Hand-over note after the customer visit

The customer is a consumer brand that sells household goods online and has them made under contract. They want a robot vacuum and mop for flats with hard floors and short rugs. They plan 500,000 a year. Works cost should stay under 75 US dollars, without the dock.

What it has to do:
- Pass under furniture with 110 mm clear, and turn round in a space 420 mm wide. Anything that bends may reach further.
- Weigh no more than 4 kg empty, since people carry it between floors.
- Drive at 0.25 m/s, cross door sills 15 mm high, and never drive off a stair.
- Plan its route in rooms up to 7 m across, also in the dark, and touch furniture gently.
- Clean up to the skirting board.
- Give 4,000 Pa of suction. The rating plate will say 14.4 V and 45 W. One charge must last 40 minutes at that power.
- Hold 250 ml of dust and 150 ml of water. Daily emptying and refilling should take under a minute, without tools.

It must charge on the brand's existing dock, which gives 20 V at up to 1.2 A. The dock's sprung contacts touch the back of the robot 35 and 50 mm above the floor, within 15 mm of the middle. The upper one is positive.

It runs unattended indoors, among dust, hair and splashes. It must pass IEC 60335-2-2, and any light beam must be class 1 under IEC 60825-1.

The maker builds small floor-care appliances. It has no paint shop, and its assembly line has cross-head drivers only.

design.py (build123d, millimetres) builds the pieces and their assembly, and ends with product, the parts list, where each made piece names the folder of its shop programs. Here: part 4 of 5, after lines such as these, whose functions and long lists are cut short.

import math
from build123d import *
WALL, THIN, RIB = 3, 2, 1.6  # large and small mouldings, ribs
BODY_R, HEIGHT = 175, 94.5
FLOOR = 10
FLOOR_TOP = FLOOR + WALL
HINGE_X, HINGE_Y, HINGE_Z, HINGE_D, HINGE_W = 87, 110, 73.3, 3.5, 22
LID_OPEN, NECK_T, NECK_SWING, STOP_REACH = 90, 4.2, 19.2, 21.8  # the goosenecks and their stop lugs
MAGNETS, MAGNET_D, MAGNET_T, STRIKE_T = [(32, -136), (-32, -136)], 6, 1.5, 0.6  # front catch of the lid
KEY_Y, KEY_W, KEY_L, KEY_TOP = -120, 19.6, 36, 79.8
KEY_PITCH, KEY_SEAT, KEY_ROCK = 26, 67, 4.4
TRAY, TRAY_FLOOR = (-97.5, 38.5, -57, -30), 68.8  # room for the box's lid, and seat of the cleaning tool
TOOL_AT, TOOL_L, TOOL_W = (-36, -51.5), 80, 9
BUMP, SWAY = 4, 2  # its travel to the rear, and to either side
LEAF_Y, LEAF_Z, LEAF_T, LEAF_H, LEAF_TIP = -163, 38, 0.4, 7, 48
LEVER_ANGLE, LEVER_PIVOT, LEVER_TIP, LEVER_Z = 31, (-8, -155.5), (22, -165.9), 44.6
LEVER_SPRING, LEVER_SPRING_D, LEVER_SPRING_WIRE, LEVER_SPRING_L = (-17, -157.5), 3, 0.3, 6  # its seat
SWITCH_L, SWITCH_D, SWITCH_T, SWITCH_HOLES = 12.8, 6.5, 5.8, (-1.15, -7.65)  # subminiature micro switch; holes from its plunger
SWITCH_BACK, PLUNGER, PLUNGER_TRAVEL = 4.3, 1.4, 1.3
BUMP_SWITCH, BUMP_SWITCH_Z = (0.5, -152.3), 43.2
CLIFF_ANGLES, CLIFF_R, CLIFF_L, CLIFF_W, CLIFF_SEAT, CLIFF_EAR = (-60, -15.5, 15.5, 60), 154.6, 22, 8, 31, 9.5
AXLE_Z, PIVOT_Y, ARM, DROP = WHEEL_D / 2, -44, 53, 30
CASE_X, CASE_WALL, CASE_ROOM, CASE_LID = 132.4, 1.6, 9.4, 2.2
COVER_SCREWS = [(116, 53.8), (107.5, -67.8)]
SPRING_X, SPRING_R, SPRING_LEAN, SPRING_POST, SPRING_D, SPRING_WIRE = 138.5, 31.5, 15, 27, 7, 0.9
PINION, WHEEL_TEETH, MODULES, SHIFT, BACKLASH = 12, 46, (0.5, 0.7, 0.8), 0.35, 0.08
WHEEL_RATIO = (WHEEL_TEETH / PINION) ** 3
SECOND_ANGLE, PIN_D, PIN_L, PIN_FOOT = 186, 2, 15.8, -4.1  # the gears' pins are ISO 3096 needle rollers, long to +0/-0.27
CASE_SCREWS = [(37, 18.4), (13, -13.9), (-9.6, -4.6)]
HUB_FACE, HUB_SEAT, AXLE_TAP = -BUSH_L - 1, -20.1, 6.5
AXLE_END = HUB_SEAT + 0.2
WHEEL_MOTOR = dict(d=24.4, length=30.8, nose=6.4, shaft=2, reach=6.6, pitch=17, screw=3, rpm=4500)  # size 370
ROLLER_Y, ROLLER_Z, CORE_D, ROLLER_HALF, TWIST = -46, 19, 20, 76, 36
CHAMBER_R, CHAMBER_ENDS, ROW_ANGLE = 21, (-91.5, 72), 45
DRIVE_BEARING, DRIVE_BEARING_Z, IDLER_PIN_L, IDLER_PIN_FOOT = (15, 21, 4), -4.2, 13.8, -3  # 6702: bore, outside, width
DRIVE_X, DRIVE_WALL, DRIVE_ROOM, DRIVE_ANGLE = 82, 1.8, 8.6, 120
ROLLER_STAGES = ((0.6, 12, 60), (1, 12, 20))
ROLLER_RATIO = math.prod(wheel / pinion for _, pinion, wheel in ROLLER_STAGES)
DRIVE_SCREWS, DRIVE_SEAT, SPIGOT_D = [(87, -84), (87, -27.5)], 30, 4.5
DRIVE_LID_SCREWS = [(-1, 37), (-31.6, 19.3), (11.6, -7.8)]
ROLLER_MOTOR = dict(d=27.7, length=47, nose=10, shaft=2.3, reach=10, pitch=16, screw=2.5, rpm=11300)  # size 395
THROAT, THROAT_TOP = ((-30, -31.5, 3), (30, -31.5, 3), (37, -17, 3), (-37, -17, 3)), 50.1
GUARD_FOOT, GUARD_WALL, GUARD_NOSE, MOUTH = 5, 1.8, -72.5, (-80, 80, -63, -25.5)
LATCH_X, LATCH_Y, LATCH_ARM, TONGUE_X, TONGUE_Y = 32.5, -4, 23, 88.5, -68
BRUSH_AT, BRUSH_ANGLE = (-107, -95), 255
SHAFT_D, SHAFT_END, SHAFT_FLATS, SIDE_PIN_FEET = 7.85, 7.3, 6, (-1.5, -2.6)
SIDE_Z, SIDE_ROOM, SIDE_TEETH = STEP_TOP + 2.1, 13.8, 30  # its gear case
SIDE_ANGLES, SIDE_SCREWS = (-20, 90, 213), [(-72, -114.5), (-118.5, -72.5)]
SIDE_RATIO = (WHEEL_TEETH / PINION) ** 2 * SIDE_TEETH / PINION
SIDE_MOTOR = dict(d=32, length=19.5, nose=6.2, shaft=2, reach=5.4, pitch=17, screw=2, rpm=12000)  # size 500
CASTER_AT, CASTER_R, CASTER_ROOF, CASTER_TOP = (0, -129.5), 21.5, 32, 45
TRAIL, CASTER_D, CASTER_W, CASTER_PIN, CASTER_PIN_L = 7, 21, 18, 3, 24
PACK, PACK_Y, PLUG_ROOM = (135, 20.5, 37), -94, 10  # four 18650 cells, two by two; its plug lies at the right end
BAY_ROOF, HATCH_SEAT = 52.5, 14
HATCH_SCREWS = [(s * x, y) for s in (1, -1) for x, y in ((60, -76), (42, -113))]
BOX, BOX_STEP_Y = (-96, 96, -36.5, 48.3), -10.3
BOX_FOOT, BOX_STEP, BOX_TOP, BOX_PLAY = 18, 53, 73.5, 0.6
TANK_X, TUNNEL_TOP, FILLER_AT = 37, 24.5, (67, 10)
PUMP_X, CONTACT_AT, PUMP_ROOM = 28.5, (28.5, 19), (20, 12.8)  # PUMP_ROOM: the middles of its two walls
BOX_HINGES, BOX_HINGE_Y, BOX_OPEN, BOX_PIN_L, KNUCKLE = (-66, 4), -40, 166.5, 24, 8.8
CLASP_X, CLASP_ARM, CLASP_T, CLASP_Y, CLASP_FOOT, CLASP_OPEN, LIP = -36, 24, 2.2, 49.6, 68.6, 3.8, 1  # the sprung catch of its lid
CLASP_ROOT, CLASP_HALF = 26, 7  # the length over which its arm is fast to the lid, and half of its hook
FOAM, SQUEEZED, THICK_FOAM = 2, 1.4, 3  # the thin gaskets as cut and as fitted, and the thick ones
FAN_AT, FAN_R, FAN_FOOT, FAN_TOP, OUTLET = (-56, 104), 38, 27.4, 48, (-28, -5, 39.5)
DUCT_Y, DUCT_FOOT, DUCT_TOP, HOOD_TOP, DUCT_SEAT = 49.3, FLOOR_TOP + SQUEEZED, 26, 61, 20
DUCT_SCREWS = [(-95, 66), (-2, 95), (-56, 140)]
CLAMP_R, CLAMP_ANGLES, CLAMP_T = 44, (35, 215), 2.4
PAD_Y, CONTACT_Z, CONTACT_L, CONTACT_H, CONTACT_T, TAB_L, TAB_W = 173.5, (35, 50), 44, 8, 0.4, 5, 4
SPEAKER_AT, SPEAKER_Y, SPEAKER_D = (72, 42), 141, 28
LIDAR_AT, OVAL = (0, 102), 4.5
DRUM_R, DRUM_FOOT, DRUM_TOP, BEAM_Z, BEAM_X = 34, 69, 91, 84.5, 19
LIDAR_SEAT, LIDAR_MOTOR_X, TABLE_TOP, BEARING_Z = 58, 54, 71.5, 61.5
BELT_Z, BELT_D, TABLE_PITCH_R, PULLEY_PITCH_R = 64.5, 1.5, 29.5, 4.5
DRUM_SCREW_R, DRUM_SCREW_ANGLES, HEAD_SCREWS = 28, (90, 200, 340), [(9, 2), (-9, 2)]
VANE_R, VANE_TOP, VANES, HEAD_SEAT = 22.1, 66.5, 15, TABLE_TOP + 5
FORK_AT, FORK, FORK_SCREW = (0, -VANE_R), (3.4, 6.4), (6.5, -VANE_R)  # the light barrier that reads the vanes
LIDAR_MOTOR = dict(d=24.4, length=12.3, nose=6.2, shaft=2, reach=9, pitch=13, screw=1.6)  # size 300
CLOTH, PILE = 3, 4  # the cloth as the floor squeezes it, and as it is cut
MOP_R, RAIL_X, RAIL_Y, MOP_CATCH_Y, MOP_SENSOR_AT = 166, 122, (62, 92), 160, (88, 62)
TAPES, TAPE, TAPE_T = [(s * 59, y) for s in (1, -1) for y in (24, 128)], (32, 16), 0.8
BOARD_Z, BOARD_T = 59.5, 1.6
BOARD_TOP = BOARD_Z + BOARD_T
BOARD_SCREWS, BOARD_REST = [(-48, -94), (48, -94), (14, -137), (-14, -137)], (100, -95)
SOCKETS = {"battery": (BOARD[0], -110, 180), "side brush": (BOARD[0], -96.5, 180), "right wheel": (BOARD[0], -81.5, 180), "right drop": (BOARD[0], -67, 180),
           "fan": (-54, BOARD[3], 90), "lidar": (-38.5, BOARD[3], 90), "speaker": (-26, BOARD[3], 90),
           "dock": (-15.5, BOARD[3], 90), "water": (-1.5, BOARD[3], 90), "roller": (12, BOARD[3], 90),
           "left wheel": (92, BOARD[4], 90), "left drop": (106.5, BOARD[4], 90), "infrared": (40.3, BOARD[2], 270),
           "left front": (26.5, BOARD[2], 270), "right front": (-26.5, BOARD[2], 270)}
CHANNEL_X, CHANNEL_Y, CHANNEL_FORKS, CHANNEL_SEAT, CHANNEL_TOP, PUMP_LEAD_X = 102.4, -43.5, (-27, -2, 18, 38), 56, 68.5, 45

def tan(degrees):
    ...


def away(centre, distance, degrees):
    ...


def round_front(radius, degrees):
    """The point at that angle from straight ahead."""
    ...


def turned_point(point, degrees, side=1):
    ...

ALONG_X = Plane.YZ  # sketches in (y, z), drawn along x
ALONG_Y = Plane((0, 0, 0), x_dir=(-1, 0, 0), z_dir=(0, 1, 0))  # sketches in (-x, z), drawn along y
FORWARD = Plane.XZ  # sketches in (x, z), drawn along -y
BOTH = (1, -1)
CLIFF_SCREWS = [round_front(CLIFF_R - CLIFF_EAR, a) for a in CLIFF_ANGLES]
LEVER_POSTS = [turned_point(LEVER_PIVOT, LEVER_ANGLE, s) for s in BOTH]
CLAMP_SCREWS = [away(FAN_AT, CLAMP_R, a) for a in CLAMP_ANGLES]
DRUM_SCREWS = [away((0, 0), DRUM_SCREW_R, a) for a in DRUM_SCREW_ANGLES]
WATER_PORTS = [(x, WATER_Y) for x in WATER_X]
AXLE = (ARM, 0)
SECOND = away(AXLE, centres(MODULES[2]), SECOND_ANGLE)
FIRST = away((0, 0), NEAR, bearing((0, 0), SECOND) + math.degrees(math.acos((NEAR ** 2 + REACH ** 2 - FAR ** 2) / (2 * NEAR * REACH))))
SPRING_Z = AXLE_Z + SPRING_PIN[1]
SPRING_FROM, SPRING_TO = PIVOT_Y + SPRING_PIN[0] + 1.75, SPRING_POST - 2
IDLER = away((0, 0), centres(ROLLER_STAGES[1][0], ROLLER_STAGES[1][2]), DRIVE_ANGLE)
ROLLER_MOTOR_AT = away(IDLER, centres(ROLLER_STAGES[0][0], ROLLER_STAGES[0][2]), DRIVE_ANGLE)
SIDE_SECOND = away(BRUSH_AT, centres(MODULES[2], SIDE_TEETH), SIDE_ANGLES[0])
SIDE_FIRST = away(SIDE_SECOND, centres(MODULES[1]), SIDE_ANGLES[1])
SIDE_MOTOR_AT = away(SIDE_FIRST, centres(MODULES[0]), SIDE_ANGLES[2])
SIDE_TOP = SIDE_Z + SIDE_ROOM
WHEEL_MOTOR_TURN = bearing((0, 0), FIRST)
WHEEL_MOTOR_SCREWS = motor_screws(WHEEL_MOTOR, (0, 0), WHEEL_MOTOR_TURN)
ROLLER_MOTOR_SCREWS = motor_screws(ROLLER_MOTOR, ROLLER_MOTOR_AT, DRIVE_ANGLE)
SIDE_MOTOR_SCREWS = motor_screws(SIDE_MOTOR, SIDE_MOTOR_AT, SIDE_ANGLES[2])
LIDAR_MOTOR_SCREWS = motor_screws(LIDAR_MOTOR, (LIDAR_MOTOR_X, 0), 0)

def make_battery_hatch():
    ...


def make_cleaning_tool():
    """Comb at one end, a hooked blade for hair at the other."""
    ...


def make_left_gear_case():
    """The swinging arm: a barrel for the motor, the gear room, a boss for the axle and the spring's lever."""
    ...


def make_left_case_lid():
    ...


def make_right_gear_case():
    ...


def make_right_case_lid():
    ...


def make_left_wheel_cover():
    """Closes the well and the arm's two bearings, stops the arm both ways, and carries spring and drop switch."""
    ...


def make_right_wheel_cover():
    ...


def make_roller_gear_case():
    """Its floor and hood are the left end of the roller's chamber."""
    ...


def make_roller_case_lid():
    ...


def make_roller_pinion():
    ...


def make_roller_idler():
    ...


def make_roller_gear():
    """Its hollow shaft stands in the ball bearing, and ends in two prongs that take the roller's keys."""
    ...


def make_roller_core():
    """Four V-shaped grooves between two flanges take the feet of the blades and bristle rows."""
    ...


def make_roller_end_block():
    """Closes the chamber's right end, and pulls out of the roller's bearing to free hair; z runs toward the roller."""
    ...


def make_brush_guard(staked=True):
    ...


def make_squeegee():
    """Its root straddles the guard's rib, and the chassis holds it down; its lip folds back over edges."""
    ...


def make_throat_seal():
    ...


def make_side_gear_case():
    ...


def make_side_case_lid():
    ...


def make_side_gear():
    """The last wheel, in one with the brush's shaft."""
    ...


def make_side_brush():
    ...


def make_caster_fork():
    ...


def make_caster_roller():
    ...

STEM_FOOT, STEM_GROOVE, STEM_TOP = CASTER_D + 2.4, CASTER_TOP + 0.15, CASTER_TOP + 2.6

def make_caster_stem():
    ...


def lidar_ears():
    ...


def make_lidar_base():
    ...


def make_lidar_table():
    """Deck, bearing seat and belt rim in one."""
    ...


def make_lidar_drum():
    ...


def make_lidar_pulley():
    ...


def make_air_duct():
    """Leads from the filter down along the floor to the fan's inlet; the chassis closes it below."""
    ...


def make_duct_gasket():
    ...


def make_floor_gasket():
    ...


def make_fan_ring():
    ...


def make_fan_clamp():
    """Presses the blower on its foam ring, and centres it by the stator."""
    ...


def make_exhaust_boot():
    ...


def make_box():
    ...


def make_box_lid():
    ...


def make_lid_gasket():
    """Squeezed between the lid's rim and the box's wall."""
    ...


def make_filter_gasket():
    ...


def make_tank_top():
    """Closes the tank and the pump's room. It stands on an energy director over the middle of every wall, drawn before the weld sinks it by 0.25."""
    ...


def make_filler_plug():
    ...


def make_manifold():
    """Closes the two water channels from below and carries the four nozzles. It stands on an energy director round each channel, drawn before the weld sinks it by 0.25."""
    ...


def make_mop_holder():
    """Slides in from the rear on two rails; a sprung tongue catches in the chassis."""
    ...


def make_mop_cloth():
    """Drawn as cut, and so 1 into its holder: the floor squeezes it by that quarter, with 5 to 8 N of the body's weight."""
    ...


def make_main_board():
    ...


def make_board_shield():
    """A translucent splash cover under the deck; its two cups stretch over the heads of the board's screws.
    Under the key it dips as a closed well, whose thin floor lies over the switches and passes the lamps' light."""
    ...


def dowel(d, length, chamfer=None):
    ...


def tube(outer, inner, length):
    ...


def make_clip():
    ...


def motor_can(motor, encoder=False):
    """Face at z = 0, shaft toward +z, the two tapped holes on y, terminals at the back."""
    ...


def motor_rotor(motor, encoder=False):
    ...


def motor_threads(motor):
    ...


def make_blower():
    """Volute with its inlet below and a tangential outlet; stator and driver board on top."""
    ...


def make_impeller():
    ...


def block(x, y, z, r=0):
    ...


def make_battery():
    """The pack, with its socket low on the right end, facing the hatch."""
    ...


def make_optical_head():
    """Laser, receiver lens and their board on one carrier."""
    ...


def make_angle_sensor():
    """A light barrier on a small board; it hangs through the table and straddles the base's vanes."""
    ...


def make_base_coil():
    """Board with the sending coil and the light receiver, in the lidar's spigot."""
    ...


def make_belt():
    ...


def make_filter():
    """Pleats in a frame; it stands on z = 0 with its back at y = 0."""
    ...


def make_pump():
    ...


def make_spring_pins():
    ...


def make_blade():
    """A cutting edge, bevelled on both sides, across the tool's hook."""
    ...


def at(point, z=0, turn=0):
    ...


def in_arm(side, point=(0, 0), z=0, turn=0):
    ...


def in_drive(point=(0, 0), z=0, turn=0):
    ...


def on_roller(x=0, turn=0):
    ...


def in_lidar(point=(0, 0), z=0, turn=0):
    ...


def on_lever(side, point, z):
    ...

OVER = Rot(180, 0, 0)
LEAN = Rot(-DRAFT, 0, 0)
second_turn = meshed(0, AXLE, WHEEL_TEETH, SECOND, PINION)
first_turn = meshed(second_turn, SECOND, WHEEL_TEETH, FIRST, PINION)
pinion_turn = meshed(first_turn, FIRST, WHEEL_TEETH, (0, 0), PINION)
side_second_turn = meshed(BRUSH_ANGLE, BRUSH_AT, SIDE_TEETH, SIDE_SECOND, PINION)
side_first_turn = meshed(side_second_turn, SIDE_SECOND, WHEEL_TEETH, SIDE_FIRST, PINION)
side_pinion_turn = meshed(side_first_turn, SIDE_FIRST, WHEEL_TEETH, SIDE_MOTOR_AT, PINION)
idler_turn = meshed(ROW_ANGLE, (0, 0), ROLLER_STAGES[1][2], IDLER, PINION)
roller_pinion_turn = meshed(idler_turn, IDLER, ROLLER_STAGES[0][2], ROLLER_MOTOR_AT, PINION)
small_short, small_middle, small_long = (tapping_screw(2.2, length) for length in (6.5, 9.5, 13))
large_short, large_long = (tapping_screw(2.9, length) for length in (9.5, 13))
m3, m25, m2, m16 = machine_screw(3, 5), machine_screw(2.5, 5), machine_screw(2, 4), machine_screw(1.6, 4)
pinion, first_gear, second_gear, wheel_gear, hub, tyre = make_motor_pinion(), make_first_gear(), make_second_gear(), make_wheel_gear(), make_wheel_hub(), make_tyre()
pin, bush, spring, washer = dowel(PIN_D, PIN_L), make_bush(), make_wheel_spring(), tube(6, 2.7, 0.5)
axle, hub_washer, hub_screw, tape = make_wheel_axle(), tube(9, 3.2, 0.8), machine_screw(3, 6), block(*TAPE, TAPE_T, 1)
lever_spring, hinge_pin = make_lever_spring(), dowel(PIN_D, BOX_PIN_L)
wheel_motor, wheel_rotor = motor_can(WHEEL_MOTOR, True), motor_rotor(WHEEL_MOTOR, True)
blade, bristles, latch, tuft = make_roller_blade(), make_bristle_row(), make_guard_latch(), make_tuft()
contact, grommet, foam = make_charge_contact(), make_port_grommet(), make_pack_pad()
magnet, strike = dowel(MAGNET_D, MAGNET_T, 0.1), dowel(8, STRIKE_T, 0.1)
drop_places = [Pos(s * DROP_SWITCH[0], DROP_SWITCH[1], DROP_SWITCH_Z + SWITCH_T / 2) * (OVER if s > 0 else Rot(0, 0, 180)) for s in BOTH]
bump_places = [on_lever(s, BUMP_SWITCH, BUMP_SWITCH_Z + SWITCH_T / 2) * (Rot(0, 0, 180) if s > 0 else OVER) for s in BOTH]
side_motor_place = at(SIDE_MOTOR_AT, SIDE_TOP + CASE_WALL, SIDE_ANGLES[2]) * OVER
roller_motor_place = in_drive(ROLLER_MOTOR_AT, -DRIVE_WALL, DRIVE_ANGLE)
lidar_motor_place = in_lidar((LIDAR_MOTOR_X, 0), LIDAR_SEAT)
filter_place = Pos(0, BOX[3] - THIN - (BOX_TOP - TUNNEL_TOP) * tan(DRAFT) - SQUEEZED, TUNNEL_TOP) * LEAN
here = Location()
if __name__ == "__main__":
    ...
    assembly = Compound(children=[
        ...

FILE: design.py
        *[at(p, CLIFF_SEAT + 1.6) * small_short for p in CLIFF_SCREWS],  # Cliff screw

        in_arm(1) * make_left_gear_case(),  # Left gear case-1
        in_arm(-1) * make_right_gear_case(),  # Right gear case-1
        in_arm(1) * make_left_case_lid(),  # Left case lid-1
        in_arm(-1) * make_right_case_lid(),  # Right case lid-1
        *[in_arm(s, p, CASE_ROOM + CASE_LID - 1) * small_short for s in BOTH for p in CASE_SCREWS],  # Case screw
        *[in_arm(s, z=-CASE_WALL, turn=WHEEL_MOTOR_TURN) * wheel_motor for s in BOTH],  # Wheel motor
        *[in_arm(s, z=-CASE_WALL) * wheel_rotor for s in BOTH],  # Wheel rotor
        *[in_arm(s, p) * m3 for s in BOTH for p in WHEEL_MOTOR_SCREWS],  # Wheel motor screw
        *[in_arm(s, z=1.1, turn=pinion_turn) * pinion for s in BOTH],  # Motor pinion
        *[in_arm(s, FIRST, 1.85, first_turn) * first_gear for s in BOTH],  # First gear
        *[in_arm(s, SECOND, 9.15, second_turn) * OVER * second_gear for s in BOTH],  # Second gear
        *[in_arm(s, p, PIN_FOOT) * pin for s in BOTH for p in (FIRST, SECOND)],  # Gear pin
        *[in_arm(s, AXLE) * wheel_gear for s in BOTH],  # Wheel gear
        *[in_arm(s, AXLE) * axle for s in BOTH],  # Wheel axle
        *[in_arm(s, AXLE) * bush for s in BOTH],  # Axle bush
        *[in_arm(s, AXLE) * hub for s in BOTH],  # Wheel hub
        *[in_arm(s, AXLE) * tyre for s in BOTH],  # Tyre
        *[in_arm(s, AXLE, HUB_SEAT - 0.8) * hub_washer for s in BOTH],  # Hub washer
        *[in_arm(s, AXLE, HUB_SEAT - 0.8) * OVER * hub_screw for s in BOTH],  # Hub screw
        here * make_left_wheel_cover(),  # Left wheel cover-1
        here * make_right_wheel_cover(),  # Right wheel cover-1
        *[at((s * x, y), AXLE_Z + WALL) * large_short for s in BOTH for x, y in COVER_SCREWS],  # Cover screw
        *[Pos(s * SPRING_X, SPRING_FROM, SPRING_Z) * ALONG_Y.location * spring for s in BOTH],  # Wheel spring

        at(CASTER_AT) * make_caster_fork(),  # Caster fork-1
        at(CASTER_AT) * Pos(0, TRAIL, CASTER_D / 2) * ALONG_X.location * make_caster_roller(),  # Caster roller-1
        at(CASTER_AT) * Pos(-CASTER_PIN_L / 2, TRAIL, CASTER_D / 2) * ALONG_X.location * dowel(CASTER_PIN, CASTER_PIN_L),  # Caster axle-1
        at(CASTER_AT) * make_caster_stem(),  # Caster stem-1
        at(CASTER_AT, CASTER_ROOF - 0.8) * tube(9, 4.3, 0.8),  # Caster washer-1
        at(CASTER_AT, STEM_GROOVE + 0.02) * make_clip(),  # Caster clip-1

        in_drive() * make_roller_gear_case(),  # Roller gear case-1
        in_drive() * make_roller_case_lid(),  # Roller case lid-1
        *[in_drive(p, DRIVE_ROOM + THIN) * small_short for p in DRIVE_LID_SCREWS],  # Roller lid screw
        *[at(p, DRIVE_SEAT + 2.4) * large_short for p in DRIVE_SCREWS],  # Drive screw
        roller_motor_place * motor_can(ROLLER_MOTOR),  # Roller motor-1
        roller_motor_place * motor_rotor(ROLLER_MOTOR),  # Roller rotor-1
        *[in_drive(p) * m25 for p in ROLLER_MOTOR_SCREWS],  # Roller motor screw
        in_drive(ROLLER_MOTOR_AT, 4.6, roller_pinion_turn) * make_roller_pinion(),  # Roller pinion-1
        in_drive(IDLER, 8.45, idler_turn) * OVER * make_roller_idler(),  # Roller idler-1
        in_drive(IDLER, IDLER_PIN_FOOT) * dowel(PIN_D, IDLER_PIN_L),  # Idler pin-1
        in_drive(z=DRIVE_BEARING_Z) * tube(DRIVE_BEARING[1], 17.6, DRIVE_BEARING[2]),  # Drive bearing outer-1
        in_drive(z=DRIVE_BEARING_Z) * tube(17.4, DRIVE_BEARING[0], DRIVE_BEARING[2]),  # Drive bearing inner-1
        in_drive(turn=ROW_ANGLE) * make_roller_gear(),  # Roller gear-1
        Pos(0, ROLLER_Y, ROLLER_Z) * Rot(ROW_ANGLE, 0, 0) * make_roller_core(),  # Roller core-1
        *[on_roller(turn=ROW_ANGLE + a) * blade for a in (0, 180)],  # Roller blade
        *[on_roller(turn=ROW_ANGLE + a) * bristles for a in (90, 270)],  # Bristle row
        on_roller(-ROLLER_HALF) * tube(16, 10.8, 5),  # Roller bearing outer-1
        on_roller(-ROLLER_HALF) * tube(10.6, 8, 5),  # Roller bearing inner-1
        on_roller(-ROLLER_HALF) * make_roller_end_block(),  # Roller end block-1
        here * make_brush_guard(),  # Brush guard-1
        *[Pos(s * LATCH_X, LATCH_Y) * latch for s in BOTH],  # Guard latch
        Pos(0, MOUTH[3], GUARD_FOOT) * make_squeegee(),  # Squeegee-1
        Pos(0, 0, THROAT_TOP) * make_throat_seal(),  # Throat seal-1

        here * make_side_gear_case(),  # Side gear case-1
        here * make_side_case_lid(),  # Side case lid-1
        *[at(p, SIDE_TOP + CASE_WALL) * large_long for p in SIDE_SCREWS],  # Side case screw
        side_motor_place * motor_can(SIDE_MOTOR),  # Side motor-1
        side_motor_place * motor_rotor(SIDE_MOTOR),  # Side rotor-1
        *[at(p, SIDE_TOP) * OVER * m2 for p in SIDE_MOTOR_SCREWS],  # Side motor screw
        at(SIDE_MOTOR_AT, SIDE_Z + 13.5, side_pinion_turn) * OVER * pinion,  # Motor pinion-3
        at(SIDE_FIRST, SIDE_Z + 12.6, side_first_turn) * OVER * first_gear,  # First gear-3
        at(SIDE_SECOND, SIDE_Z + 9.15, side_second_turn) * OVER * second_gear,  # Second gear-3
        at(SIDE_FIRST, SIDE_Z + SIDE_PIN_FEET[0]) * pin,  # Gear pin-5
        at(SIDE_SECOND, SIDE_Z + SIDE_PIN_FEET[1]) * pin,  # Gear pin-6
        at(BRUSH_AT, 0, BRUSH_ANGLE) * make_side_gear(),  # Side gear-1
        at(BRUSH_AT, 0, BRUSH_ANGLE) * make_side_brush(),  # Side brush-1
        *[at(BRUSH_AT, 0, BRUSH_ANGLE + a) * tuft for a in (0, 120, 240)],  # Tuft
        at(BRUSH_AT, 6.2) * OVER * large_short,  # Brush screw-1

        Pos(0, 0, FLOOR_TOP) * make_floor_gasket(),  # Floor gasket-1
        here * make_air_duct(),  # Air duct-1
        *[at(p, DUCT_SEAT + THIN) * large_short for p in DUCT_SCREWS],  # Duct screw
        Pos(0, DUCT_Y, DUCT_FOOT) * LEAN * Pos(0, 0, -DUCT_FOOT) * FORWARD.location * make_duct_gasket(),  # Duct gasket-1
        at(FAN_AT, DUCT_TOP) * make_fan_ring(),  # Fan ring-1
        at(FAN_AT) * make_blower(),  # Blower-1
        at(FAN_AT) * make_impeller(),  # Impeller-1
        here * make_exhaust_boot(),  # Exhaust boot-1
        here * make_fan_clamp(),  # Fan clamp-1
        *[at(p, FAN_TOP + CLAMP_T) * large_short for p in CLAMP_SCREWS],  # Clamp screw

        in_lidar() * make_lidar_base(),  # Lidar base-1
        *[in_lidar(p, LIDAR_SEAT + THIN) * small_middle for p in lidar_ears()],  # Lidar screw
        in_lidar() * make_base_coil(),  # Base coil-1
        in_lidar(z=BEARING_Z) * tube(23.8, 20, 7),  # Lidar bearing inner-1
        in_lidar(z=BEARING_Z) * tube(32, 24, 7),  # Lidar bearing outer-1
        in_lidar() * make_lidar_table(),  # Lidar table-1
        in_lidar(z=TABLE_TOP - THIN - 0.8) * tube(18, 6, 0.8),  # Table coil-1
        in_lidar() * make_optical_head(),  # Optical head-1
        *[in_lidar(p, HEAD_SEAT + 2) * small_short for p in HEAD_SCREWS],  # Head screw
        in_lidar() * make_angle_sensor(),  # Angle sensor-1
        in_lidar(FORK_SCREW, HEAD_SEAT + 1.6) * small_short,  # Head screw-3
        in_lidar() * make_lidar_drum(),  # Lidar drum-1
        *[in_lidar(p, DRUM_TOP - 2.4) * small_short for p in DRUM_SCREWS],  # Drum screw
        lidar_motor_place * motor_can(LIDAR_MOTOR),  # Lidar motor-1
        lidar_motor_place * motor_rotor(LIDAR_MOTOR),  # Lidar rotor-1
        *[in_lidar(p, LIDAR_SEAT + THIN) * m16 for p in LIDAR_MOTOR_SCREWS],  # Lidar motor screw
        in_lidar((LIDAR_MOTOR_X, 0)) * make_lidar_pulley(),  # Lidar pulley-1
        in_lidar(z=BELT_Z) * make_belt(),  # Lidar belt-1

        here * make_box(),  # Box-1
        here * make_box_lid(),  # Box lid-1
        Pos(0, 0, BOX_TOP - THICK_FOAM) * make_lid_gasket(),  # Lid gasket-1
        *[Pos(x - BOX_PIN_L / 2, BOX_HINGE_Y, BOX_TOP - 0.5) * ALONG_X.location * hinge_pin for x in BOX_HINGES],  # Hinge pin
        here * make_tank_top(),  # Tank top-1
        at(FILLER_AT, BOX_TOP) * make_filler_plug(),  # Filler plug-1
        here * make_manifold(),  # Manifold-1
        filter_place * make_filter(),  # Filter-1
        filter_place * Pos(0, FOAM, -TUNNEL_TOP) * FORWARD.location * make_filter_gasket(),  # Filter gasket-1
        here * make_pump(),  # Pump-1
        at(CONTACT_AT, BOX_FOOT) * block(10, 6, 4),  # Pump contacts-1
        at(CONTACT_AT) * make_spring_pins(),  # Spring pins-1
        *[at(p) * grommet for p in WATER_PORTS],  # Port grommet
        at(TOOL_AT, TRAY_FLOOR) * make_cleaning_tool(),  # Cleaning tool-1
        at(TOOL_AT, TRAY_FLOOR) * Pos(TOOL_L / 2 - 7.5, 0, 1.5) * make_blade(),  # Tool blade-1
        here * make_mop_holder(),  # Mop holder-1
        here * make_mop_cloth(),  # Mop cloth-1
        *[at(p, CLOTH + TAPE_T) * tape for p in TAPES],  # Hook tape
        *[at(p, CLOTH) * tape for p in TAPES],  # Loop tape
        at(MOP_SENSOR_AT, FLOOR - 0.3 - MAGNET_T) * magnet,  # Magnet-3
        at(MOP_SENSOR_AT, FLOOR_TOP) * block(10, 8, 4),  # Mop sensor-1

        at((PLUG_ROOM, PACK_Y), HATCH_SEAT) * make_battery(),  # Battery-1
        *[at((PLUG_ROOM + s * 40, PACK_Y), HATCH_SEAT + PACK[2]) * foam for s in BOTH],  # Pack pad
        here * make_battery_hatch(),  # Battery hatch-1
        *[at(p, FLOOR + THIN) * OVER * small_short for p in HATCH_SCREWS],  # Hatch screw
        Pos(0, 0, BOARD_Z) * make_main_board(),  # Main board-1
        here * make_board_shield(),  # Board shield-1
        *[at(p, BOARD_TOP) * small_short for p in BOARD_SCREWS],  # Board screw
    ])

    # ------------------------------------------------------------ product

    def copies(name, *numbers):
        return [f"{name}-{n}" for n in numbers or (1,)]

    def every(name, count):
        return copies(name, *range(1, count + 1))

    def one(*names):
        return [f"{name}-1" for name in names]

    def made(material, finish, *names, **more):
        return {name: {"folder": name.lower().replace(" ", "_"), "material": material, "finish": finish, **more} for name in names}

    def bought(what, *names, **more):
        return {name: {"bought": what, **more} for name in names}

    def motor(what, data, can, rotor, grams):
        return {**bought(what, can, finish="zinc steel", material="steel", grams=grams * 0.65, threads=motor_threads(data)),
                **bought(what, rotor, finish="steel", material="steel", grams=grams * 0.35)}

    def put(names, way=None, travel=60, **more):
        return {"put": names if isinstance(names, list) else [names], **({"from": way, "travel": travel} if way else {}), **more}

    def group(name, *steps):
        return {"group": name, "steps": list(steps)}

    def hinge(name, on, point, axis, **more):
        return {"name": name, "type": "hinge", "on": on, "moves": name, "at": list(point), "axis": axis, **more}

    def slide(name, on, point, axis, travel, **more):
        return {"name": name, "type": "slide", "on": on, "moves": name, "at": list(point), "axis": list(axis), "range": travel, **more}

    def geared(follows, drive, teeth, pinion_copy, wheel_copy):
        return {"follows": follows, "drive": drive, "ratio": -teeth / PINION, "between": [pinion_copy, wheel_copy]}

    def output_speed(data, ratio):
        return round(6 * data["rpm"] / ratio)

    UP, DOWN, LEFT, RIGHT, FRONT, REAR = [0, 0, 1], [0, 0, -1], [1, 0, 0], [-1, 0, 0], [0, -1, 0], [0, 1, 0]
    WHITE, BLACK, GREY, ORANGE, SMOKE = "#f1f2f0 plastic", "black plastic", "#d9d8e0 plastic", "#f0521e plastic", "#6e6e72 plastic"
    SIDES = [(1, 1, "left"), (-1, 2, "right")]

    def lead(d, colour, *corners, start="frame", end="frame"):
        """A cable through these corners, each rounded to three diameters or more."""
        points = [Vector(*corner) for corner in corners]
        ways = [(b - a).normalized() for a, b in zip(points, points[1:])]
        legs = [0, *(3.1 * d * tan(a.get_angle(b) / 2) for a, b in zip(ways, ways[1:])), 0]
        stretch = [math.dist(a, b) / (u + v + 0.2) for a, b, u, v in zip(points, points[1:], legs, legs[1:])]
        legs = [0, *(leg * min(1.6, *stretch[k:k + 2]) for k, leg in enumerate(legs[1:-1])), 0]
        through = [["frame" if start == "frame" else end, list(p), list(way)] for a, b, way, u, v in zip(points, points[1:], ways, legs, legs[1:])
                   for p in (a + way * u, b - way * v)]
        through[0][0], through[-1][0] = start, end
        return {"d": d, "finish": f"{colour} rubber", "through": through}

    def ribbon(d, colours, *corners, pins=(), **ends):
        """Wires side by side, which twist as little as they can and lie flat at their last corner, or fan out there to a socket's pins."""
        points, colours = [Vector(*corner) for corner in corners], colours.split()
        ways = [(b - a).normalized() for a, b in zip(points, points[1:])]
        level = Vector(UP).cross(ways[-1])
        across = level.normalized() if level.length > 0.1 else Vector(LEFT)
        shifts = [across]
        for way, later in zip(ways[-2::-1], ways[::-1]):
            mitre = (way + later).normalized()
            shifts.insert(0, across - later * (across.dot(mitre) / later.dot(mitre)))
            across -= mitre * (2 * across.dot(mitre))
        places = [(k - (len(colours) - 1) / 2) * (d + 0.1) for k in range(len(colours))]
        wires = [[p + shift * place for p, shift in zip(points, [across, *shifts])] for place in places]
        for wire, pin in zip(wires, pins):
            wire[-2:] = [p - shifts[-1] * pin for p in points[-2:]]
        return [lead(d, colour, *wire, **ends) for colour, wire in zip(colours, wires)]

    def plugged(socket, run, pin=0):
        """The last two corners of a lead: straight into its socket."""
        x, y, facing = SOCKETS[socket]
        mouth = away((x, y), pin, facing + 90)
        return [(*away(mouth, run, facing), BOARD_TOP + 2.4), (*away(mouth, -1, facing), BOARD_TOP + 2.4)]

    def round_rim(side, radius, z, *angles):
        return [(*round_front(radius, side * a), z) for a in angles]

    def by_left_wheel(z, socket, pin=0):
        """From the rear through the forks of the wheel cover, and through those along the bay's front."""
        x = SOCKETS[socket][0] - pin
        return [(CHANNEL_X, 58, z), (CHANNEL_X, CHANNEL_Y, z), (58, CHANNEL_Y, z), (43, CHANNEL_Y, z - 6), (x, CHANNEL_Y, z - 6), *plugged(socket, 8, pin)]

    def battery_lead(colour, pole):
        """From the pack's socket in a loop behind the hatch, then up and out of the bay."""
        shift = 1.8 * pole
        x, near, far = -PACK[0] / 2 + 4.5 + shift, PACK_Y + 5.5, PACK_Y - 5.6
        return lead(1.7, colour, (x, near, HATCH_SEAT + 10), (x, near, HATCH_SEAT + 1.5), (x, far, HATCH_SEAT + 1.5), (x, far, 49.7 + shift),
                    (-83 - shift, far, 49.7 + shift), *plugged("battery", 13 + shift, 3 * pole))

    def front_leads(side, socket, first, second, third):
        """Two cliff sensors and a bump switch, each with its run before the socket; on the right they pass one another."""
        x, y, _ = SOCKETS[socket]
        return [lead(1.4, "black", *round_rim(side, CLIFF_R, CLIFF_SEAT + 4.5, CLIFF_ANGLES[2]), *round_rim(side, CLIFF_R, 46, CLIFF_ANGLES[2]),
                     (x - 3, y - first, 54), *plugged(socket, first, -3)),
                lead(1.4, "black", *round_rim(side, CLIFF_R, CLIFF_SEAT + 4.5, CLIFF_ANGLES[3]),
                     *round_rim(side, CLIFF_R, 55, CLIFF_ANGLES[3]), *round_rim(side, 157, 55, 50, 40, 30, 20),
                     (x + 0.5, y - second - 1, 55), *plugged(socket, second, 0.5)),
                *ribbon(1, "black yellow", tuple(on_lever(side, (5, -147), BUMP_SWITCH_Z + SWITCH_T).position),
                        tuple(on_lever(side, (5, -147), 57.2).position), *round_rim(side, 154, 57.2, 27, 20), *plugged(socket, third, 3.7))]

    def on_can(place, data, side):
        """A motor's solder tag."""
        return tuple((place * Pos(side * (data["d"] / 2 - 3), 0, -data["length"] - 1.2)).position)

    def arm_steps(side, n, name):
        out, back, title = [side, 0, 0], [-side, 0, 0], name.title()
        return [
            group(f"{name} wheel", put(f"Wheel hub-{n}"), put(f"Tyre-{n}", back, 30)),
            group(f"{name} axle", put(f"Wheel axle-{n}"), put(f"Wheel gear-{n}", out, 15)),
            group(f"{name} arm", put(f"{title} gear case-1"), put(f"Axle bush-{n}", back, 20), put(copies("Gear pin", 2 * n - 1, 2 * n), out, 30),
                  put(copies("Wheel motor", n) + copies("Wheel rotor", n), back, 45), put(copies("Wheel motor screw", 2 * n - 1, 2 * n), out, 20),
                  put(f"Motor pinion-{n}", out, 20), put(f"First gear-{n}", out, 20), put(f"@{name} axle", out, 35), put(f"Second gear-{n}", out, 20),
                  put(f"{title} case lid-1", out, 15), put(copies("Case screw", 3 * n - 2, 3 * n - 1, 3 * n), out, 15),
                  put(f"@{name} wheel", back, 35), put(f"Hub washer-{n}", back, 20), put(f"Hub screw-{n}", back, 20)),
            put(f"@{name} arm", UP, 80), put(f"{title} wheel cover-1", UP), put(copies("Cover screw", 2 * n - 1, 2 * n), UP),
            put(copies("Micro switch", n + 2) + copies("Switch plunger", n + 2), UP, 20),
                put(f"Switch screw-{n + 2}", UP, 25), put(f"Wheel spring-{n}", UP, 20)]

    product = {
        "name": "Lidar robot vacuum and mop",
        "yearly": 500000,
        "pieces": {
            **made("PC-ABS V0", WHITE, "Chassis", "Top shell", "Rear cover", "Battery hatch"),
            **made("ABS", WHITE, "Rear panel", "Left wheel cover", "Right wheel cover", "Wheel hub",
                   "Air duct", "Mop holder", "Cleaning tool"),
            **made("ABS", WHITE, "Brush guard", set=True),
            **made("PC-ABS", WHITE, "Lid", "Bumper", "Bumper strip", "Lidar cap"),
            **made("PC", WHITE, "Key"),
            **made("PC", "#101214 plastic", "Front window"),
            **made("PC", SMOKE, "Box", "Box lid", "Tank top", "Manifold"),
            **made("PC-ABS", BLACK, "Lidar base", "Lidar table", "Fan clamp"),
            **made("PC-ABS", "#d8281a plastic", "Lidar drum"),
            **made("ABS", ORANGE, "Roller core"),
            **made("PA6-GF30", GREY, "Left gear case", "Right gear case", "Left case lid", "Right case lid"),
            **made("PA6-GF30", BLACK, "Roller gear case", "Roller case lid", "Side gear case", "Side case lid"),
            **made("acetal (POM)", "white plastic", "Motor pinion", "Second gear", "Roller pinion", "Roller gear", "Roller end block"),
            **made("acetal (POM)", BLACK, "Bumper lever", "Lidar pulley"),
            **made("acetal (POM)", ORANGE, "Guard latch"),
            **made("PA6", WHITE, "First gear", "Wheel gear", "Side gear", "Roller idler", "Caster fork"),
            **made("PA6", BLACK, "Caster roller"),
            **made("TPU", "black rubber", "Tyre"),
            **made("TPU", WHITE, "Side brush"),
            **made("rubber EPDM", "black rubber", "Exhaust boot", "Squeegee"),
            **made("rubber EPDM", ORANGE, "Roller blade"),
            **made("silicone", "black rubber", "Port grommet", "Filler plug"),
            **made("silicone", "#cfd4dc plastic", "Board shield"),
            **made("foam", "black foam", "Throat seal", "Lid gasket", "Filter gasket", "Duct gasket", "Floor gasket", "Fan ring", "Pack pad"),
            **made("fabric", "grey fabric", "Mop cloth"),
            **made("spring steel", "steel", "Wheel spring", "Lever spring"),
            **made("stainless spring steel 301", "stainless steel", "Bumper leaf", flexible=True),
            **made("brass C260", "nickel", "Charge contact", set=True),
            **made("cold-heading steel C10C", "zinc steel", "Caster stem"),
            **made("bolt steel 23MnB4", "steel", "Wheel axle", threads=[{"male": False, "d": 3, "pitch": 0.5, "from": [0, 0, AXLE_END], "to": [0, 0, AXLE_END + AXLE_TAP]}]),
            **made("FR4", "green", "Main board"),
            **bought("TAPPING 2.2x6.5", "Panel screw", "Key screw", "Rear screw", "Leaf screw", "Window screw", "Cliff screw", "Case screw", "Roller lid screw",
                     "Head screw", "Drum screw", "Hatch screw", "Board screw"),
            **bought("TAPPING 2.2x9.5", "Cap screw", "Strip screw", "Lever screw", "Lidar screw"),
            **bought("TAPPING 2.2x13", "Switch screw"),
            **bought("TAPPING 2.9x9.5", "Cover screw", "Drive screw", "Brush screw", "Duct screw", "Clamp screw"),
            **bought("TAPPING 2.9x13", "Shell screw", "Side case screw"),
            # The screws of motors and hubs have a locking patch
            **bought("ISO7045 M3x6", "Hub screw"), **bought("large washer ISO 7093 M3, 9 x 0.8", "Hub washer", finish="zinc steel", material="steel", grams=0.35),
            **bought("ISO7045 M3x5", "Wheel motor screw"), **bought("ISO7045 M2.5x5", "Roller motor screw"),
            **bought("ISO7045 M2x4", "Side motor screw"), **bought("ISO7045 M1.6x4", "Lidar motor screw"),
            **bought("knurled pin 2 x 24", "Hinge pin", finish="stainless steel", material="stainless steel", grams=0.6),
            **bought("needle roller ISO 3096 2 x 15.8, hardened and ground", "Gear pin", finish="steel", material="bearing steel 100Cr6", grams=0.39),
            **bought("needle roller ISO 3096 2 x 13.8, hardened and ground", "Idler pin", finish="steel", material="bearing steel 100Cr6", grams=0.34),
            **bought("ISO2338 3x24", "Caster axle"),
            **bought("MAGNET 6x1.5", "Magnet"), **bought("magnet strike disc 8 x 0.6", "Strike plate", finish="zinc steel", material="steel", grams=0.25),
            **bought("ISO7089 M2.5", "Lever washer"), **bought("NYLON M4", "Caster washer"), **bought("DIN6799 3.2", "Caster clip"),
            **bought("BEARING 688", "Roller bearing inner", "Roller bearing outer"), **bought("BEARING 6804", "Lidar bearing inner", "Lidar bearing outer"),
            **bought("sealed ball bearing 6702-2RS, 15 x 21 x 4", "Drive bearing inner", "Drive bearing outer", finish="steel", material="bearing steel 100Cr6", grams=1.7),
            **bought("oiled sintered bronze flanged bush 8 x 11 x 10", "Axle bush", finish="bronze", material="sintered bronze", grams=3.1),
            **motor("DC motor size 370, 12 V 4 W, 4500 rpm, knurled shaft, with Hall encoder", WHEEL_MOTOR, "Wheel motor", "Wheel rotor", 62),
            **motor("DC motor size 395, 14.4 V 12 W, 11300 rpm, knurled shaft", ROLLER_MOTOR, "Roller motor", "Roller rotor", 115),
            **motor("DC motor size 500, 14.4 V 2.5 W, 12000 rpm, knurled shaft", SIDE_MOTOR, "Side motor", "Side rotor", 48),
            **motor("DC motor size 300, 5 V 0.4 W, 2400 rpm, knurled shaft", LIDAR_MOTOR, "Lidar motor", "Lidar rotor", 22),
            **bought("brushless blower motor 14.4 V 28 W, 4000 Pa, with driver", "Blower", finish=BLACK, material="plastic", grams=130),
            **bought("brushless blower motor 14.4 V 28 W, 4000 Pa, with driver", "Impeller", finish="grey plastic", material="plastic", grams=45),
            **bought("micro switch 30 V 0.1 A with lead", "Micro switch", finish=BLACK, material="plastic", grams=0.6),
            **bought("micro switch 30 V 0.1 A with lead", "Switch plunger", finish="red plastic", material="plastic", grams=0.05),
            **bought("infrared cliff sensor 3.3 V 20 mA", "Cliff sensor", finish="#202428 plastic", material="plastic", grams=3),
            **bought("infrared receiver module 3.3 V, three eyes", "Infrared receiver", finish=BLACK, material="plastic", grams=2),
            **bought("laser triangulation head, class 1, 8 m, 2000 readings a second", "Optical head", finish=BLACK, material="plastic", grams=28),
            **bought("slotted photo-interrupter module 3.3 V, 3 mm slot, with lead", "Angle sensor", finish=BLACK, material="plastic", grams=0.7),
            **bought("Hall switch module 3.3 V, with lead", "Mop sensor", finish=BLACK, material="plastic", grams=0.6),
            **bought("hook-and-loop tape 16 mm, the hook side self-adhesive", "Hook tape", "Loop tape", finish="white fabric", material="fabric", grams=0.15),
            **bought("inductive power sender 5 V 1.5 W with optical data link", "Base coil", finish="copper", material="plastic", grams=12),
            **bought("inductive pick-up coil on ferrite sheet", "Table coil", finish="copper", material="copper", grams=1.2),
            **bought("round belt 1.5 x 210", "Lidar belt", finish="black rubber", material="rubber", grams=0.5),  # drawn as stretched, by 8%
            **bought("Li-ion battery pack 4 x 18650, 14.4 V 2600 mAh, with protection and thermistor", "Battery", finish=BLACK, material="plastic", grams=215),
            **bought("speaker 28 mm, 8 ohm 1 W", "Speaker", finish=BLACK, material="steel", grams=8),
            **bought("micro diaphragm pump 5 V 0.6 W", "Pump", finish="grey plastic", material="plastic", grams=16),
            **bought("two-way contact pad block, gold, 2 A", "Pump contacts", finish=BLACK, material="plastic", grams=0.6),
            **bought("two-way spring pin connector, gold, 2 A", "Spring pins", finish=BLACK, material="plastic", grams=0.6),
            **bought("framed pleated filter E11, 105 x 41 x 11", "Filter", finish="white paper", material="paper", grams=20),
            **bought("nylon strip brush, V helix, 145 long", "Bristle row", finish=BLACK, material="nylon bristles", grams=5, flexible=True),
            **bought("nylon bristle tuft", "Tuft", finish="#dfe4ee plastic", material="nylon bristles", grams=0.4, flexible=True),
            **bought("stainless cutter blade 8.5 x 6.4 x 0.4", "Tool blade", finish="stainless steel", material="stainless steel", grams=0.15),
        },
        "bodies": {
            "frame": one("Chassis"),
            **{body: parts for _, n, name in SIDES for body, parts in {
                f"{name} arm": one(f"{name.title()} gear case", f"{name.title()} case lid") + copies("Wheel motor", n) + copies("Axle bush", n) + copies("Gear pin", 2 * n - 1, 2 * n)
                + copies("Wheel motor screw", 2 * n - 1, 2 * n) + copies("Case screw", 3 * n - 2, 3 * n - 1, 3 * n),
                f"{name} wheel": [f"{piece}-{n}" for piece in ("Wheel gear", "Wheel axle", "Wheel hub", "Tyre", "Hub washer", "Hub screw")],
                f"{name} second gear": copies("Second gear", n), f"{name} first gear": copies("First gear", n),
                f"{name} rotor": copies("Wheel rotor", n) + copies("Motor pinion", n),
                f"{name} drop switch": copies("Switch plunger", n + 2),
                f"{name} lever": copies("Bumper lever", n), f"{name} bump switch": copies("Switch plunger", n)}.items()},
            "caster": one("Caster fork", "Caster axle", "Caster stem", "Caster washer", "Caster clip"), "caster roller": one("Caster roller"),
            "roller": one("Roller gear", "Drive bearing inner", "Roller core", "Roller bearing outer") + every("Roller blade", 2) + every("Bristle row", 2),
            "roller idler": one("Roller idler"), "roller rotor": one("Roller rotor", "Roller pinion"),
            "side brush": one("Side gear", "Side brush", "Brush screw") + every("Tuft", 3),
            "side second gear": ["Second gear-3"], "side first gear": ["First gear-3"], "side rotor": ["Side rotor-1", "Motor pinion-3"],
            "lidar": one("Lidar table", "Lidar bearing outer", "Table coil", "Optical head", "Angle sensor", "Lidar drum") + every("Head screw", 3) + every("Drum screw", 3),
            "lidar rotor": one("Lidar rotor", "Lidar pulley"),
            "fan": one("Impeller"), "lid": one("Lid") + every("Strike plate", 2), "box lid": one("Box lid", "Lid gasket"),
            "bumper": one("Bumper", "Bumper strip") + every("Strip screw", 6),
        },
        "joins": [
            *[[f"Axle bush-{n}", f"{name.title()} gear case-1", "press"] for _, n, name in SIDES],
            *[[pin_copy, f"{name.title()} gear case-1", "press"] for _, n, name in SIDES for pin_copy in copies("Gear pin", 2 * n - 1, 2 * n)],
            *[[f"Motor pinion-{n}", f"Wheel rotor-{n}", "press"] for n in (1, 2)], *[[f"Tyre-{n}", f"Wheel hub-{n}", "overmould"] for n in (1, 2)],
            *[[f"Wheel gear-{n}", f"Wheel axle-{n}", "press"] for n in (1, 2)],
            *[[c, "Mop holder-1", "glue"] for c in every("Hook tape", 4) + ["Magnet-3"]], *[[c, "Mop cloth-1", "sew"] for c in every("Loop tape", 4)],
            ["Motor pinion-3", "Side rotor-1", "press"], *[[c, "Side gear case-1", "press"] for c in copies("Gear pin", 5, 6)],
            *[["Side brush-1", c, "overmould"] for c in every("Tuft", 3)],
            *[[c, "Roller core-1", "glue"] for c in every("Roller blade", 2) + every("Bristle row", 2)],  # the grooves' walls take the blows
            *[[c, "Top shell-1", "glue"] for c in every("Magnet", 2)], *[[c, "Lid-1", "glue"] for c in every("Strike plate", 2)],
            *[["Board shield-1", c, "press"] for c in every("Board screw", 2)],
            *[["Brush guard-1", c, "stake"] for c in every("Guard latch", 2)], *[[c, "Chassis-1", "snap"] for c in every("Guard latch", 2)],
            *[[c, "Rear cover-1", "stake"] for c in every("Charge contact", 2)], *[[c, "Box-1", "press"] for c in every("Hinge pin", 2)],
            *[[c, "Chassis-1", "press"] for c in every("Port grommet", 4)], *[[c, "Battery-1", "glue"] for c in every("Pack pad", 2)],
            *[[*one(a, b), how] for a, b, how in (
                ("Roller pinion", "Roller rotor", "press"), ("Idler pin", "Roller gear case", "press"), ("Roller bearing outer", "Roller core", "glue"),
                ("Drive bearing outer", "Roller gear case", "press"), ("Drive bearing inner", "Roller gear", "press"),
                ("Squeegee", "Brush guard", "clamp"), ("Throat seal", "Chassis", "glue"),
                ("Caster stem", "Caster fork", "press"), ("Caster axle", "Caster fork", "snap"),
                ("Lidar bearing inner", "Lidar base", "glue"), ("Lidar bearing outer", "Lidar table", "glue"), ("Lidar pulley", "Lidar rotor", "press"),
                ("Base coil", "Lidar base", "glue"), ("Table coil", "Lidar table", "glue"),
                ("Floor gasket", "Chassis", "glue"), ("Lid gasket", "Box lid", "glue"), ("Filter gasket", "Filter", "glue"),
                ("Duct gasket", "Air duct", "glue"), ("Fan ring", "Air duct", "glue"), ("Exhaust boot", "Blower", "press"),
                ("Speaker", "Rear cover", "glue"), ("Infrared receiver", "Front window", "glue"), ("Spring pins", "Chassis", "press"), ("Mop sensor", "Chassis", "glue"),
                ("Tank top", "Box", "weld"), ("Manifold", "Box", "weld"), ("Pump", "Box", "glue"), ("Pump contacts", "Box", "glue"),
                ("Filler plug", "Tank top", "press"), ("Filter", "Box", "rests"), ("Box", "Top shell", "snap"),
                ("Tool blade", "Cleaning tool", "glue"), ("Cleaning tool", "Top shell", "rests"),
                ("Mop holder", "Chassis", "snap"))],
        ],
        "joints": [
            *[joint for side, n, name in SIDES for joint in (
                hinge(f"{name} arm", "frame", in_arm(side).position, RIGHT, range=[0, DROP], holds_by="load", lifted=True),
                hinge(f"{name} wheel", f"{name} arm", in_arm(side, AXLE).position, LEFT),
                hinge(f"{name} second gear", f"{name} arm", in_arm(side, SECOND, 5).position, LEFT),
                hinge(f"{name} first gear", f"{name} arm", in_arm(side, FIRST, 5).position, LEFT),
                hinge(f"{name} rotor", f"{name} arm", in_arm(side).position, LEFT),
                slide(f"{name} drop switch", "frame", drop_places[n - 1].position, REAR, [0, PLUNGER_TRAVEL]),
                hinge(f"{name} lever", "frame", (*LEVER_POSTS[n - 1], LEVER_Z), [0, 0, side], range=[0, 8]),
                slide(f"{name} bump switch", "frame", bump_places[n - 1].position, (*turned_point((0, 1), LEVER_ANGLE, side), 0), [0, PLUNGER_TRAVEL]))],
            hinge("caster", "frame", (*CASTER_AT, CASTER_ROOF), UP),
            hinge("caster roller", "caster", (0, CASTER_AT[1] + TRAIL, CASTER_D / 2), LEFT),
            hinge("roller", "frame", on_roller().position, LEFT),
            hinge("roller idler", "frame", in_drive(IDLER, 4).position, LEFT),
            hinge("roller rotor", "frame", roller_motor_place.position, LEFT),
            hinge("side brush", "frame", (*BRUSH_AT, SIDE_Z), UP),
            hinge("side second gear", "frame", (*SIDE_SECOND, SIDE_Z + 5), UP),
            hinge("side first gear", "frame", (*SIDE_FIRST, SIDE_Z + 9), UP),
            hinge("side rotor", "frame", side_motor_place.position, UP),
            hinge("lidar", "frame", (*LIDAR_AT, BELT_Z), UP),
            hinge("lidar rotor", "frame", lidar_motor_place.position, UP),
            hinge("fan", "frame", (*FAN_AT, FAN_TOP), UP),
            hinge("lid", "frame", (0, HINGE_Y, HINGE_Z), RIGHT, range=[0, LID_OPEN], holds_by="hand"),  # two magnets keep it shut, and it stays open past centre
            hinge("box lid", "frame", (0, BOX_HINGE_Y, BOX_TOP - 0.5), LEFT, range=[0, BOX_OPEN],
                  holds_by="hand", after={"lid": LID_OPEN, "box catch": CLASP_OPEN}),
            slide("bumper", "frame", (0, -BODY_R, LEAF_Z), REAR, [0, BUMP]),  # on its way it also floats to either side, by SWAY
        ],
        "stops": [
            *[{"joint": f"{name} arm", "at": end, "between": one(f"{name.title()} gear case", f"{name.title()} wheel cover")}
              for _, _, name in SIDES for end in (0, DROP)],
            *[{"joint": "bumper", "at": end, "between": one("Bumper strip", "Chassis")} for end in (0, BUMP)],
            {"joint": "lid", "at": 0, "between": one("Lid", "Top shell")}, {"joint": "lid", "at": LID_OPEN, "between": one("Lid", "Top shell")},
            {"joint": "box lid", "at": 0, "between": one("Box lid", "Box")}, {"joint": "box lid", "at": BOX_OPEN, "between": one("Box lid", "Top shell")},
        ],
        "couples": [
            *[couple for _, n, name in SIDES for couple in (
                geared(f"{name} second gear", f"{name} wheel", WHEEL_TEETH, f"Second gear-{n}", f"Wheel gear-{n}"),
                geared(f"{name} first gear", f"{name} second gear", WHEEL_TEETH, f"First gear-{n}", f"Second gear-{n}"),
                geared(f"{name} rotor", f"{name} first gear", WHEEL_TEETH, f"Motor pinion-{n}", f"First gear-{n}"))],
            geared("side second gear", "side brush", SIDE_TEETH, "Second gear-3", "Side gear-1"),
            geared("side first gear", "side second gear", WHEEL_TEETH, "First gear-3", "Second gear-3"),
            geared("side rotor", "side first gear", WHEEL_TEETH, "Motor pinion-3", "First gear-3"),
            geared("roller idler", "roller", ROLLER_STAGES[1][2], "Roller idler-1", "Roller gear-1"),
            geared("roller rotor", "roller idler", ROLLER_STAGES[0][2], "Roller pinion-1", "Roller idler-1"),
            {"follows": "lidar rotor", "drive": "lidar", "between": one("Lidar pulley", "Lidar table"), "belt": "Lidar belt-1"},
        ],
        "followers": [follower for _, n, name in SIDES for follower in (
            {"joint": f"{name} drop switch", "between": [f"Switch plunger-{n + 2}", f"{name.title()} gear case-1"], "toward": -1},
            {"joint": f"{name} lever", "between": [f"Bumper lever-{n}", "Bumper-1"], "toward": -1},
            {"joint": f"{name} bump switch", "between": [f"Switch plunger-{n}", f"Bumper lever-{n}"], "toward": -1})],
        "springs": [{"copy": f"Wheel spring-{n}", "from": [f"{name} arm", [side * SPRING_X, SPRING_FROM, SPRING_Z]],
                     "to": ["frame", [side * SPRING_X, SPRING_TO, SPRING_Z]]} for side, n, name in SIDES]
        + [{"copy": f"Lever spring-{n}", "from": ["frame", on_lever(side, LEVER_SPRING, LEVER_Z + 1.5).position],
            "to": [f"{name} lever", (on_lever(side, LEVER_SPRING, LEVER_Z + 1.5) * Pos(0, LEVER_SPRING_L)).position]} for side, n, name in SIDES],
        "limbs": [{"name": "key", "of": "Key-1", "box": [[-KEY_W / 2 - 1, KEY_Y - KEY_L / 2 - 1, BOARD_TOP],
                                                         [KEY_W / 2 + 1, KEY_Y + KEY_L / 2 + 1, KEY_TOP + 1]],
                   "at": [0, KEY_Y, KEY_SEAT - 0.7], "axis": LEFT, "range": [-KEY_ROCK, KEY_ROCK]},  # 1 at the plunger: the two gaps, the switch's 0.25, and 0.35 in reserve
                  {"name": "box catch", "of": "Box lid-1", "box": [[CLASP_X - CLASP_ARM + 0.1, BOX[3] + 0.1, CLASP_FOOT - 1],
                                                                   [CLASP_X + CLASP_HALF + 2, CLASP_Y + 3, BOX_TOP + 3]],
                   "at": [CLASP_X - CLASP_ARM, CLASP_Y + CLASP_T / 2, BOX_TOP], "axis": UP, "range": [0, CLASP_OPEN]}],
        "bends": [[c, "Bumper-1"] for c in every("Bumper leaf", 2)]
        + [one("Lid gasket", "Box"), one("Board shield", "Key")]
        + [[c, other] for c in every("Tuft", 3) for other in every("Bristle row", 2) + every("Roller blade", 2) + one("Squeegee")],
        "rolls": {"along": FRONT, "wheels": [["left wheel", "Tyre-1"], ["right wheel", "Tyre-2"], ["caster roller", "Caster roller-1"]]},
        "drives": [
            *[{"joint": f"{name} wheel", "by": [f"Wheel motor-{n}", f"Wheel rotor-{n}"], "rated": 0.22,
               "peak": 0.7, "speed": output_speed(WHEEL_MOTOR, WHEEL_RATIO)}
              for _, n, name in SIDES],
            {"joint": "roller", "by": one("Roller motor", "Roller rotor"), "rated": 0.06, "peak": 0.25, "speed": output_speed(ROLLER_MOTOR, ROLLER_RATIO)},
            {"joint": "side brush", "by": one("Side motor", "Side rotor"), "rated": 0.04, "peak": 0.15, "speed": output_speed(SIDE_MOTOR, SIDE_RATIO)},
            {"joint": "lidar", "by": one("Lidar motor", "Lidar rotor"), "rated": 0.003, "peak": 0.01, "speed": 2160},
            {"joint": "fan", "by": one("Blower", "Impeller"), "rated": 0.01, "peak": 0.02, "speed": 132000},
        ],
        # Rails. Battery: 14.4 V (12 to 16.8), 3.2 A, fused at 5 A, behind a main MOSFET that the power key turns on and the controller holds.
        # Switched off, the pack gives under 50 uA. Dock (not drawn): 20 V, 1.2 A, to a stand-alone BQ24650 charger: 0.71 A, 16.8 V, precharge, taper, thermistor.
        # 5 V, 1 A: buck converter, fed through diodes by the pack or by the dock, which so wakes a flat robot. 3.3 V, 0.5 A: regulator from 5 V.
        # In standby two load switches cut the lidar's 5 V and the sensors' 3.3 V; off the dock the controller lets go of the main MOSFET after ten idle minutes.
        # Wheels: a DRV8870 bridge each on 14.4 V, limited to 0.77 A, or 0.7 N m, which shorts the motor to brake; encoder on 3.3 V; two wires and a four-core lead each.
        # Roller (1 A) and side brush (0.2 A): a low-side MOSFET and diode each on 14.4 V, with a shunt by which a jam stops it; two wires each.
        # Blower: its own driver on 14.4 V, 2 A, with PWM in and speed out; two wires and a signal pair.
        # Lidar: head on 5 V, 0.3 A, by three wires and the coil pair; the angle sensor plugs into the head, which sends each range with its bearing,
        # and the speed by which the controller trims the motor (5 V, a MOSFET, two wires).
        # Pump: a MOSFET on 5 V, 0.15 A, by the spring pins; the controller sees the box by the pump's winding. Speaker: class D amplifier on 5 V.
        # Four cliff sensors, the infrared receiver, the mop's Hall switch, two bump and two drop switches: 3.3 V inputs of the controller, a lead each.
        # Lamps: a white and an orange LED under the key. The lidar follows walls. Neighbouring sockets differ in series or pin count.
        # Stop: either key, a cliff, a missing box, or a dropped wheel that runs without load makes the controller cut all drives;
        # an arm that swings out under traction, to climb a sill, shows its load at the bridge's shunt and drives on.
        "cables": [
            *[battery_lead(colour, pole) for pole, colour in enumerate(("black", "white", "red"), -1)],
            *ribbon(1.2, "grey black red", (99.3, PIVOT_Y - 7.8, AXLE_Z + 7.8), (99.3, -66, 56),
                    (97, -69, 66), *plugged("left wheel", 4), pins=(2, -3, -5), start="left arm"),

            *ribbon(1.2, "grey black red", (-99.3, PIVOT_Y - 7.8, AXLE_Z + 7.8), (-99.3, -60, 50),
                    (-84, -66, 58), *plugged("right wheel", 10), pins=(2, -3, -5), start="right arm"),
            *ribbon(1, "yellow black", (121.5, -29.5, 63.4), (112, -29.5, 63.4), (112, -58, 63.4), *plugged("left drop", 10)),
            *ribbon(1, "yellow black", (-121.5, -29.5, 63.4), (-112, -29.5, 63.4), (-112, -67, 63.4), *plugged("right drop", 10)),
            lead(1.2, "red", on_can(side_motor_place, SIDE_MOTOR, -1), (-84, -86, 67.5), *plugged("side brush", 6, -1)),
            lead(1.2, "black", on_can(side_motor_place, SIDE_MOTOR, 1), (-88, -97.5, 67.5), *plugged("side brush", 6, 1)),
            lead(1.2, "red", on_can(roller_motor_place, ROLLER_MOTOR, 1), (27, -70.2, 62), (27, -54, 63.5), *plugged("roller", 7, -1)),
            lead(1.2, "black", on_can(roller_motor_place, ROLLER_MOTOR, -1), (22, -59.4, 43.2), (14, -54, 50), *plugged("roller", 7, 1)),
            *[cable for colours, z, pin in (("black red", 57.5, -2), ("grey blue", 59.2, 2)) for cable in ribbon(
                1.3, colours, (FAN_AT[0] - 16 + 0.7 * pin, FAN_AT[1] - 14, FAN_TOP + 4.6), (-72 + 0.7 * pin, 78, 55), (-CHANNEL_X, 68, z),
                (-CHANNEL_X, CHANNEL_Y, z), (SOCKETS["fan"][0] - pin, CHANNEL_Y, z), *plugged("fan", 7, pin))],
            lead(1.5, "red", (20, PAD_Y - THIN - CONTACT_T, CONTACT_Z[1]), (20, 127, 50), (72, 121, 49), (92, 80, 50), *by_left_wheel(66.6, "dock", -2)),
            lead(1.5, "black", (20, PAD_Y - THIN - CONTACT_T, CONTACT_Z[0]), (20, 127, 35), (72, 121, 47), (92, 80, 48), *by_left_wheel(64.9, "dock", 2)),
            *ribbon(1, "white black", (SPEAKER_AT[0], SPEAKER_Y - 6.5, SPEAKER_AT[1]), (72, 121, 42), (92, 80, 46), *by_left_wheel(63.3, "speaker")),
            *ribbon(1, "red black yellow", (26, LIDAR_AT[1], LIDAR_SEAT - 3.5), (34, 102, 54.5),
                    (34, 82, 54.5), (88, 78, 39), *by_left_wheel(58.6, "lidar", 2), pins=(2, 0, -2)),
            lead(1.2, "red", on_can(lidar_motor_place, LIDAR_MOTOR, 1), (63.2, 102, 38), (92, 80, 44), *by_left_wheel(61.7, "lidar", -2)),
            lead(1.2, "black", on_can(lidar_motor_place, LIDAR_MOTOR, -1), (44.8, 102, 35), (92, 80, 41.5), *by_left_wheel(60.1, "lidar", -4)),
            lead(1.2, "grey", (*MOP_SENSOR_AT, FLOOR_TOP + 4), (*MOP_SENSOR_AT, 28), (92, 80, 36.5), *by_left_wheel(57.1, "water", 2)),
            *ribbon(0.8, "red black yellow", (0, LIDAR_AT[1] - VANE_R + 4, HEAD_SEAT + 0.8), (0, LIDAR_AT[1] - 7, HEAD_SEAT + 0.8), start="lidar", end="lidar"),
            *[lead(1, colour, (x, LIDAR_AT[1], TABLE_TOP - 2.4), (x, LIDAR_AT[1], HEAD_SEAT), start="lidar", end="lidar")
              for x, colour in ((2.4, "red"), (-2.4, "black"))],
            *ribbon(1, "white black", (CONTACT_AT[0] + 7, CONTACT_AT[1], 13.7), (PUMP_LEAD_X, CONTACT_AT[1], 13.7), (PUMP_LEAD_X, -18.5, 13.7),
                    (PUMP_LEAD_X, -18.5, 44.6), (PUMP_LEAD_X, -48.8, 44.6), (1.5, -48.8, 44.6), (1.5, -53, 55), *plugged("water", 6.5, -3)),
            *ribbon(1.2, "red black", (PUMP_X, 37, TUNNEL_TOP + 34), (PUMP_X, 37, 65), (PUMP_X, CONTACT_AT[1], 65), (*CONTACT_AT, BOX_FOOT + 4)),
            lead(1.2, "white", (0, -155.4, 54), (0, -147, 54), (SOCKETS["infrared"][0], -147, 54), *plugged("infrared", 8)),
            *front_leads(1, "left front", 9, 9, 8), *front_leads(-1, "right front", 6, 9, 13),
        ],
        "order": [
            put("Chassis-1"), put(every("Port grommet", 4) + one("Throat seal", "Spring pins", "Mop sensor"), UP),
            put(every("Cliff sensor", 4), UP), put(every("Cliff screw", 4), UP),
            group("caster wheel", put("Caster roller-1"), put("Caster axle-1", LEFT, 30)),
            group("caster", put("Caster fork-1"), put("Caster stem-1", DOWN, 50), put("@caster wheel", DOWN, 30), put("Caster washer-1", UP, 25)),
            put("@caster", DOWN, 50), put("Caster clip-1", RIGHT, 10),
            put(every("Bumper leaf", 2), FRONT, 15), put(every("Leaf screw", 2), FRONT, 15),
            put(every("Bumper lever", 2), UP, 30), put(every("Lever spring", 2), UP, 30),
                  put(every("Lever washer", 2), UP, 30), put(every("Lever screw", 2), UP, 30),
            *[put(copies("Micro switch", n) + copies("Switch plunger", n), UP, 30) for n in (1, 2)], put(every("Switch screw", 2), UP, 35),
            group("window", put("Front window-1"), put("Infrared receiver-1", DOWN, 15)), put("@window", UP, 30), put(every("Window screw", 2), UP, 30),
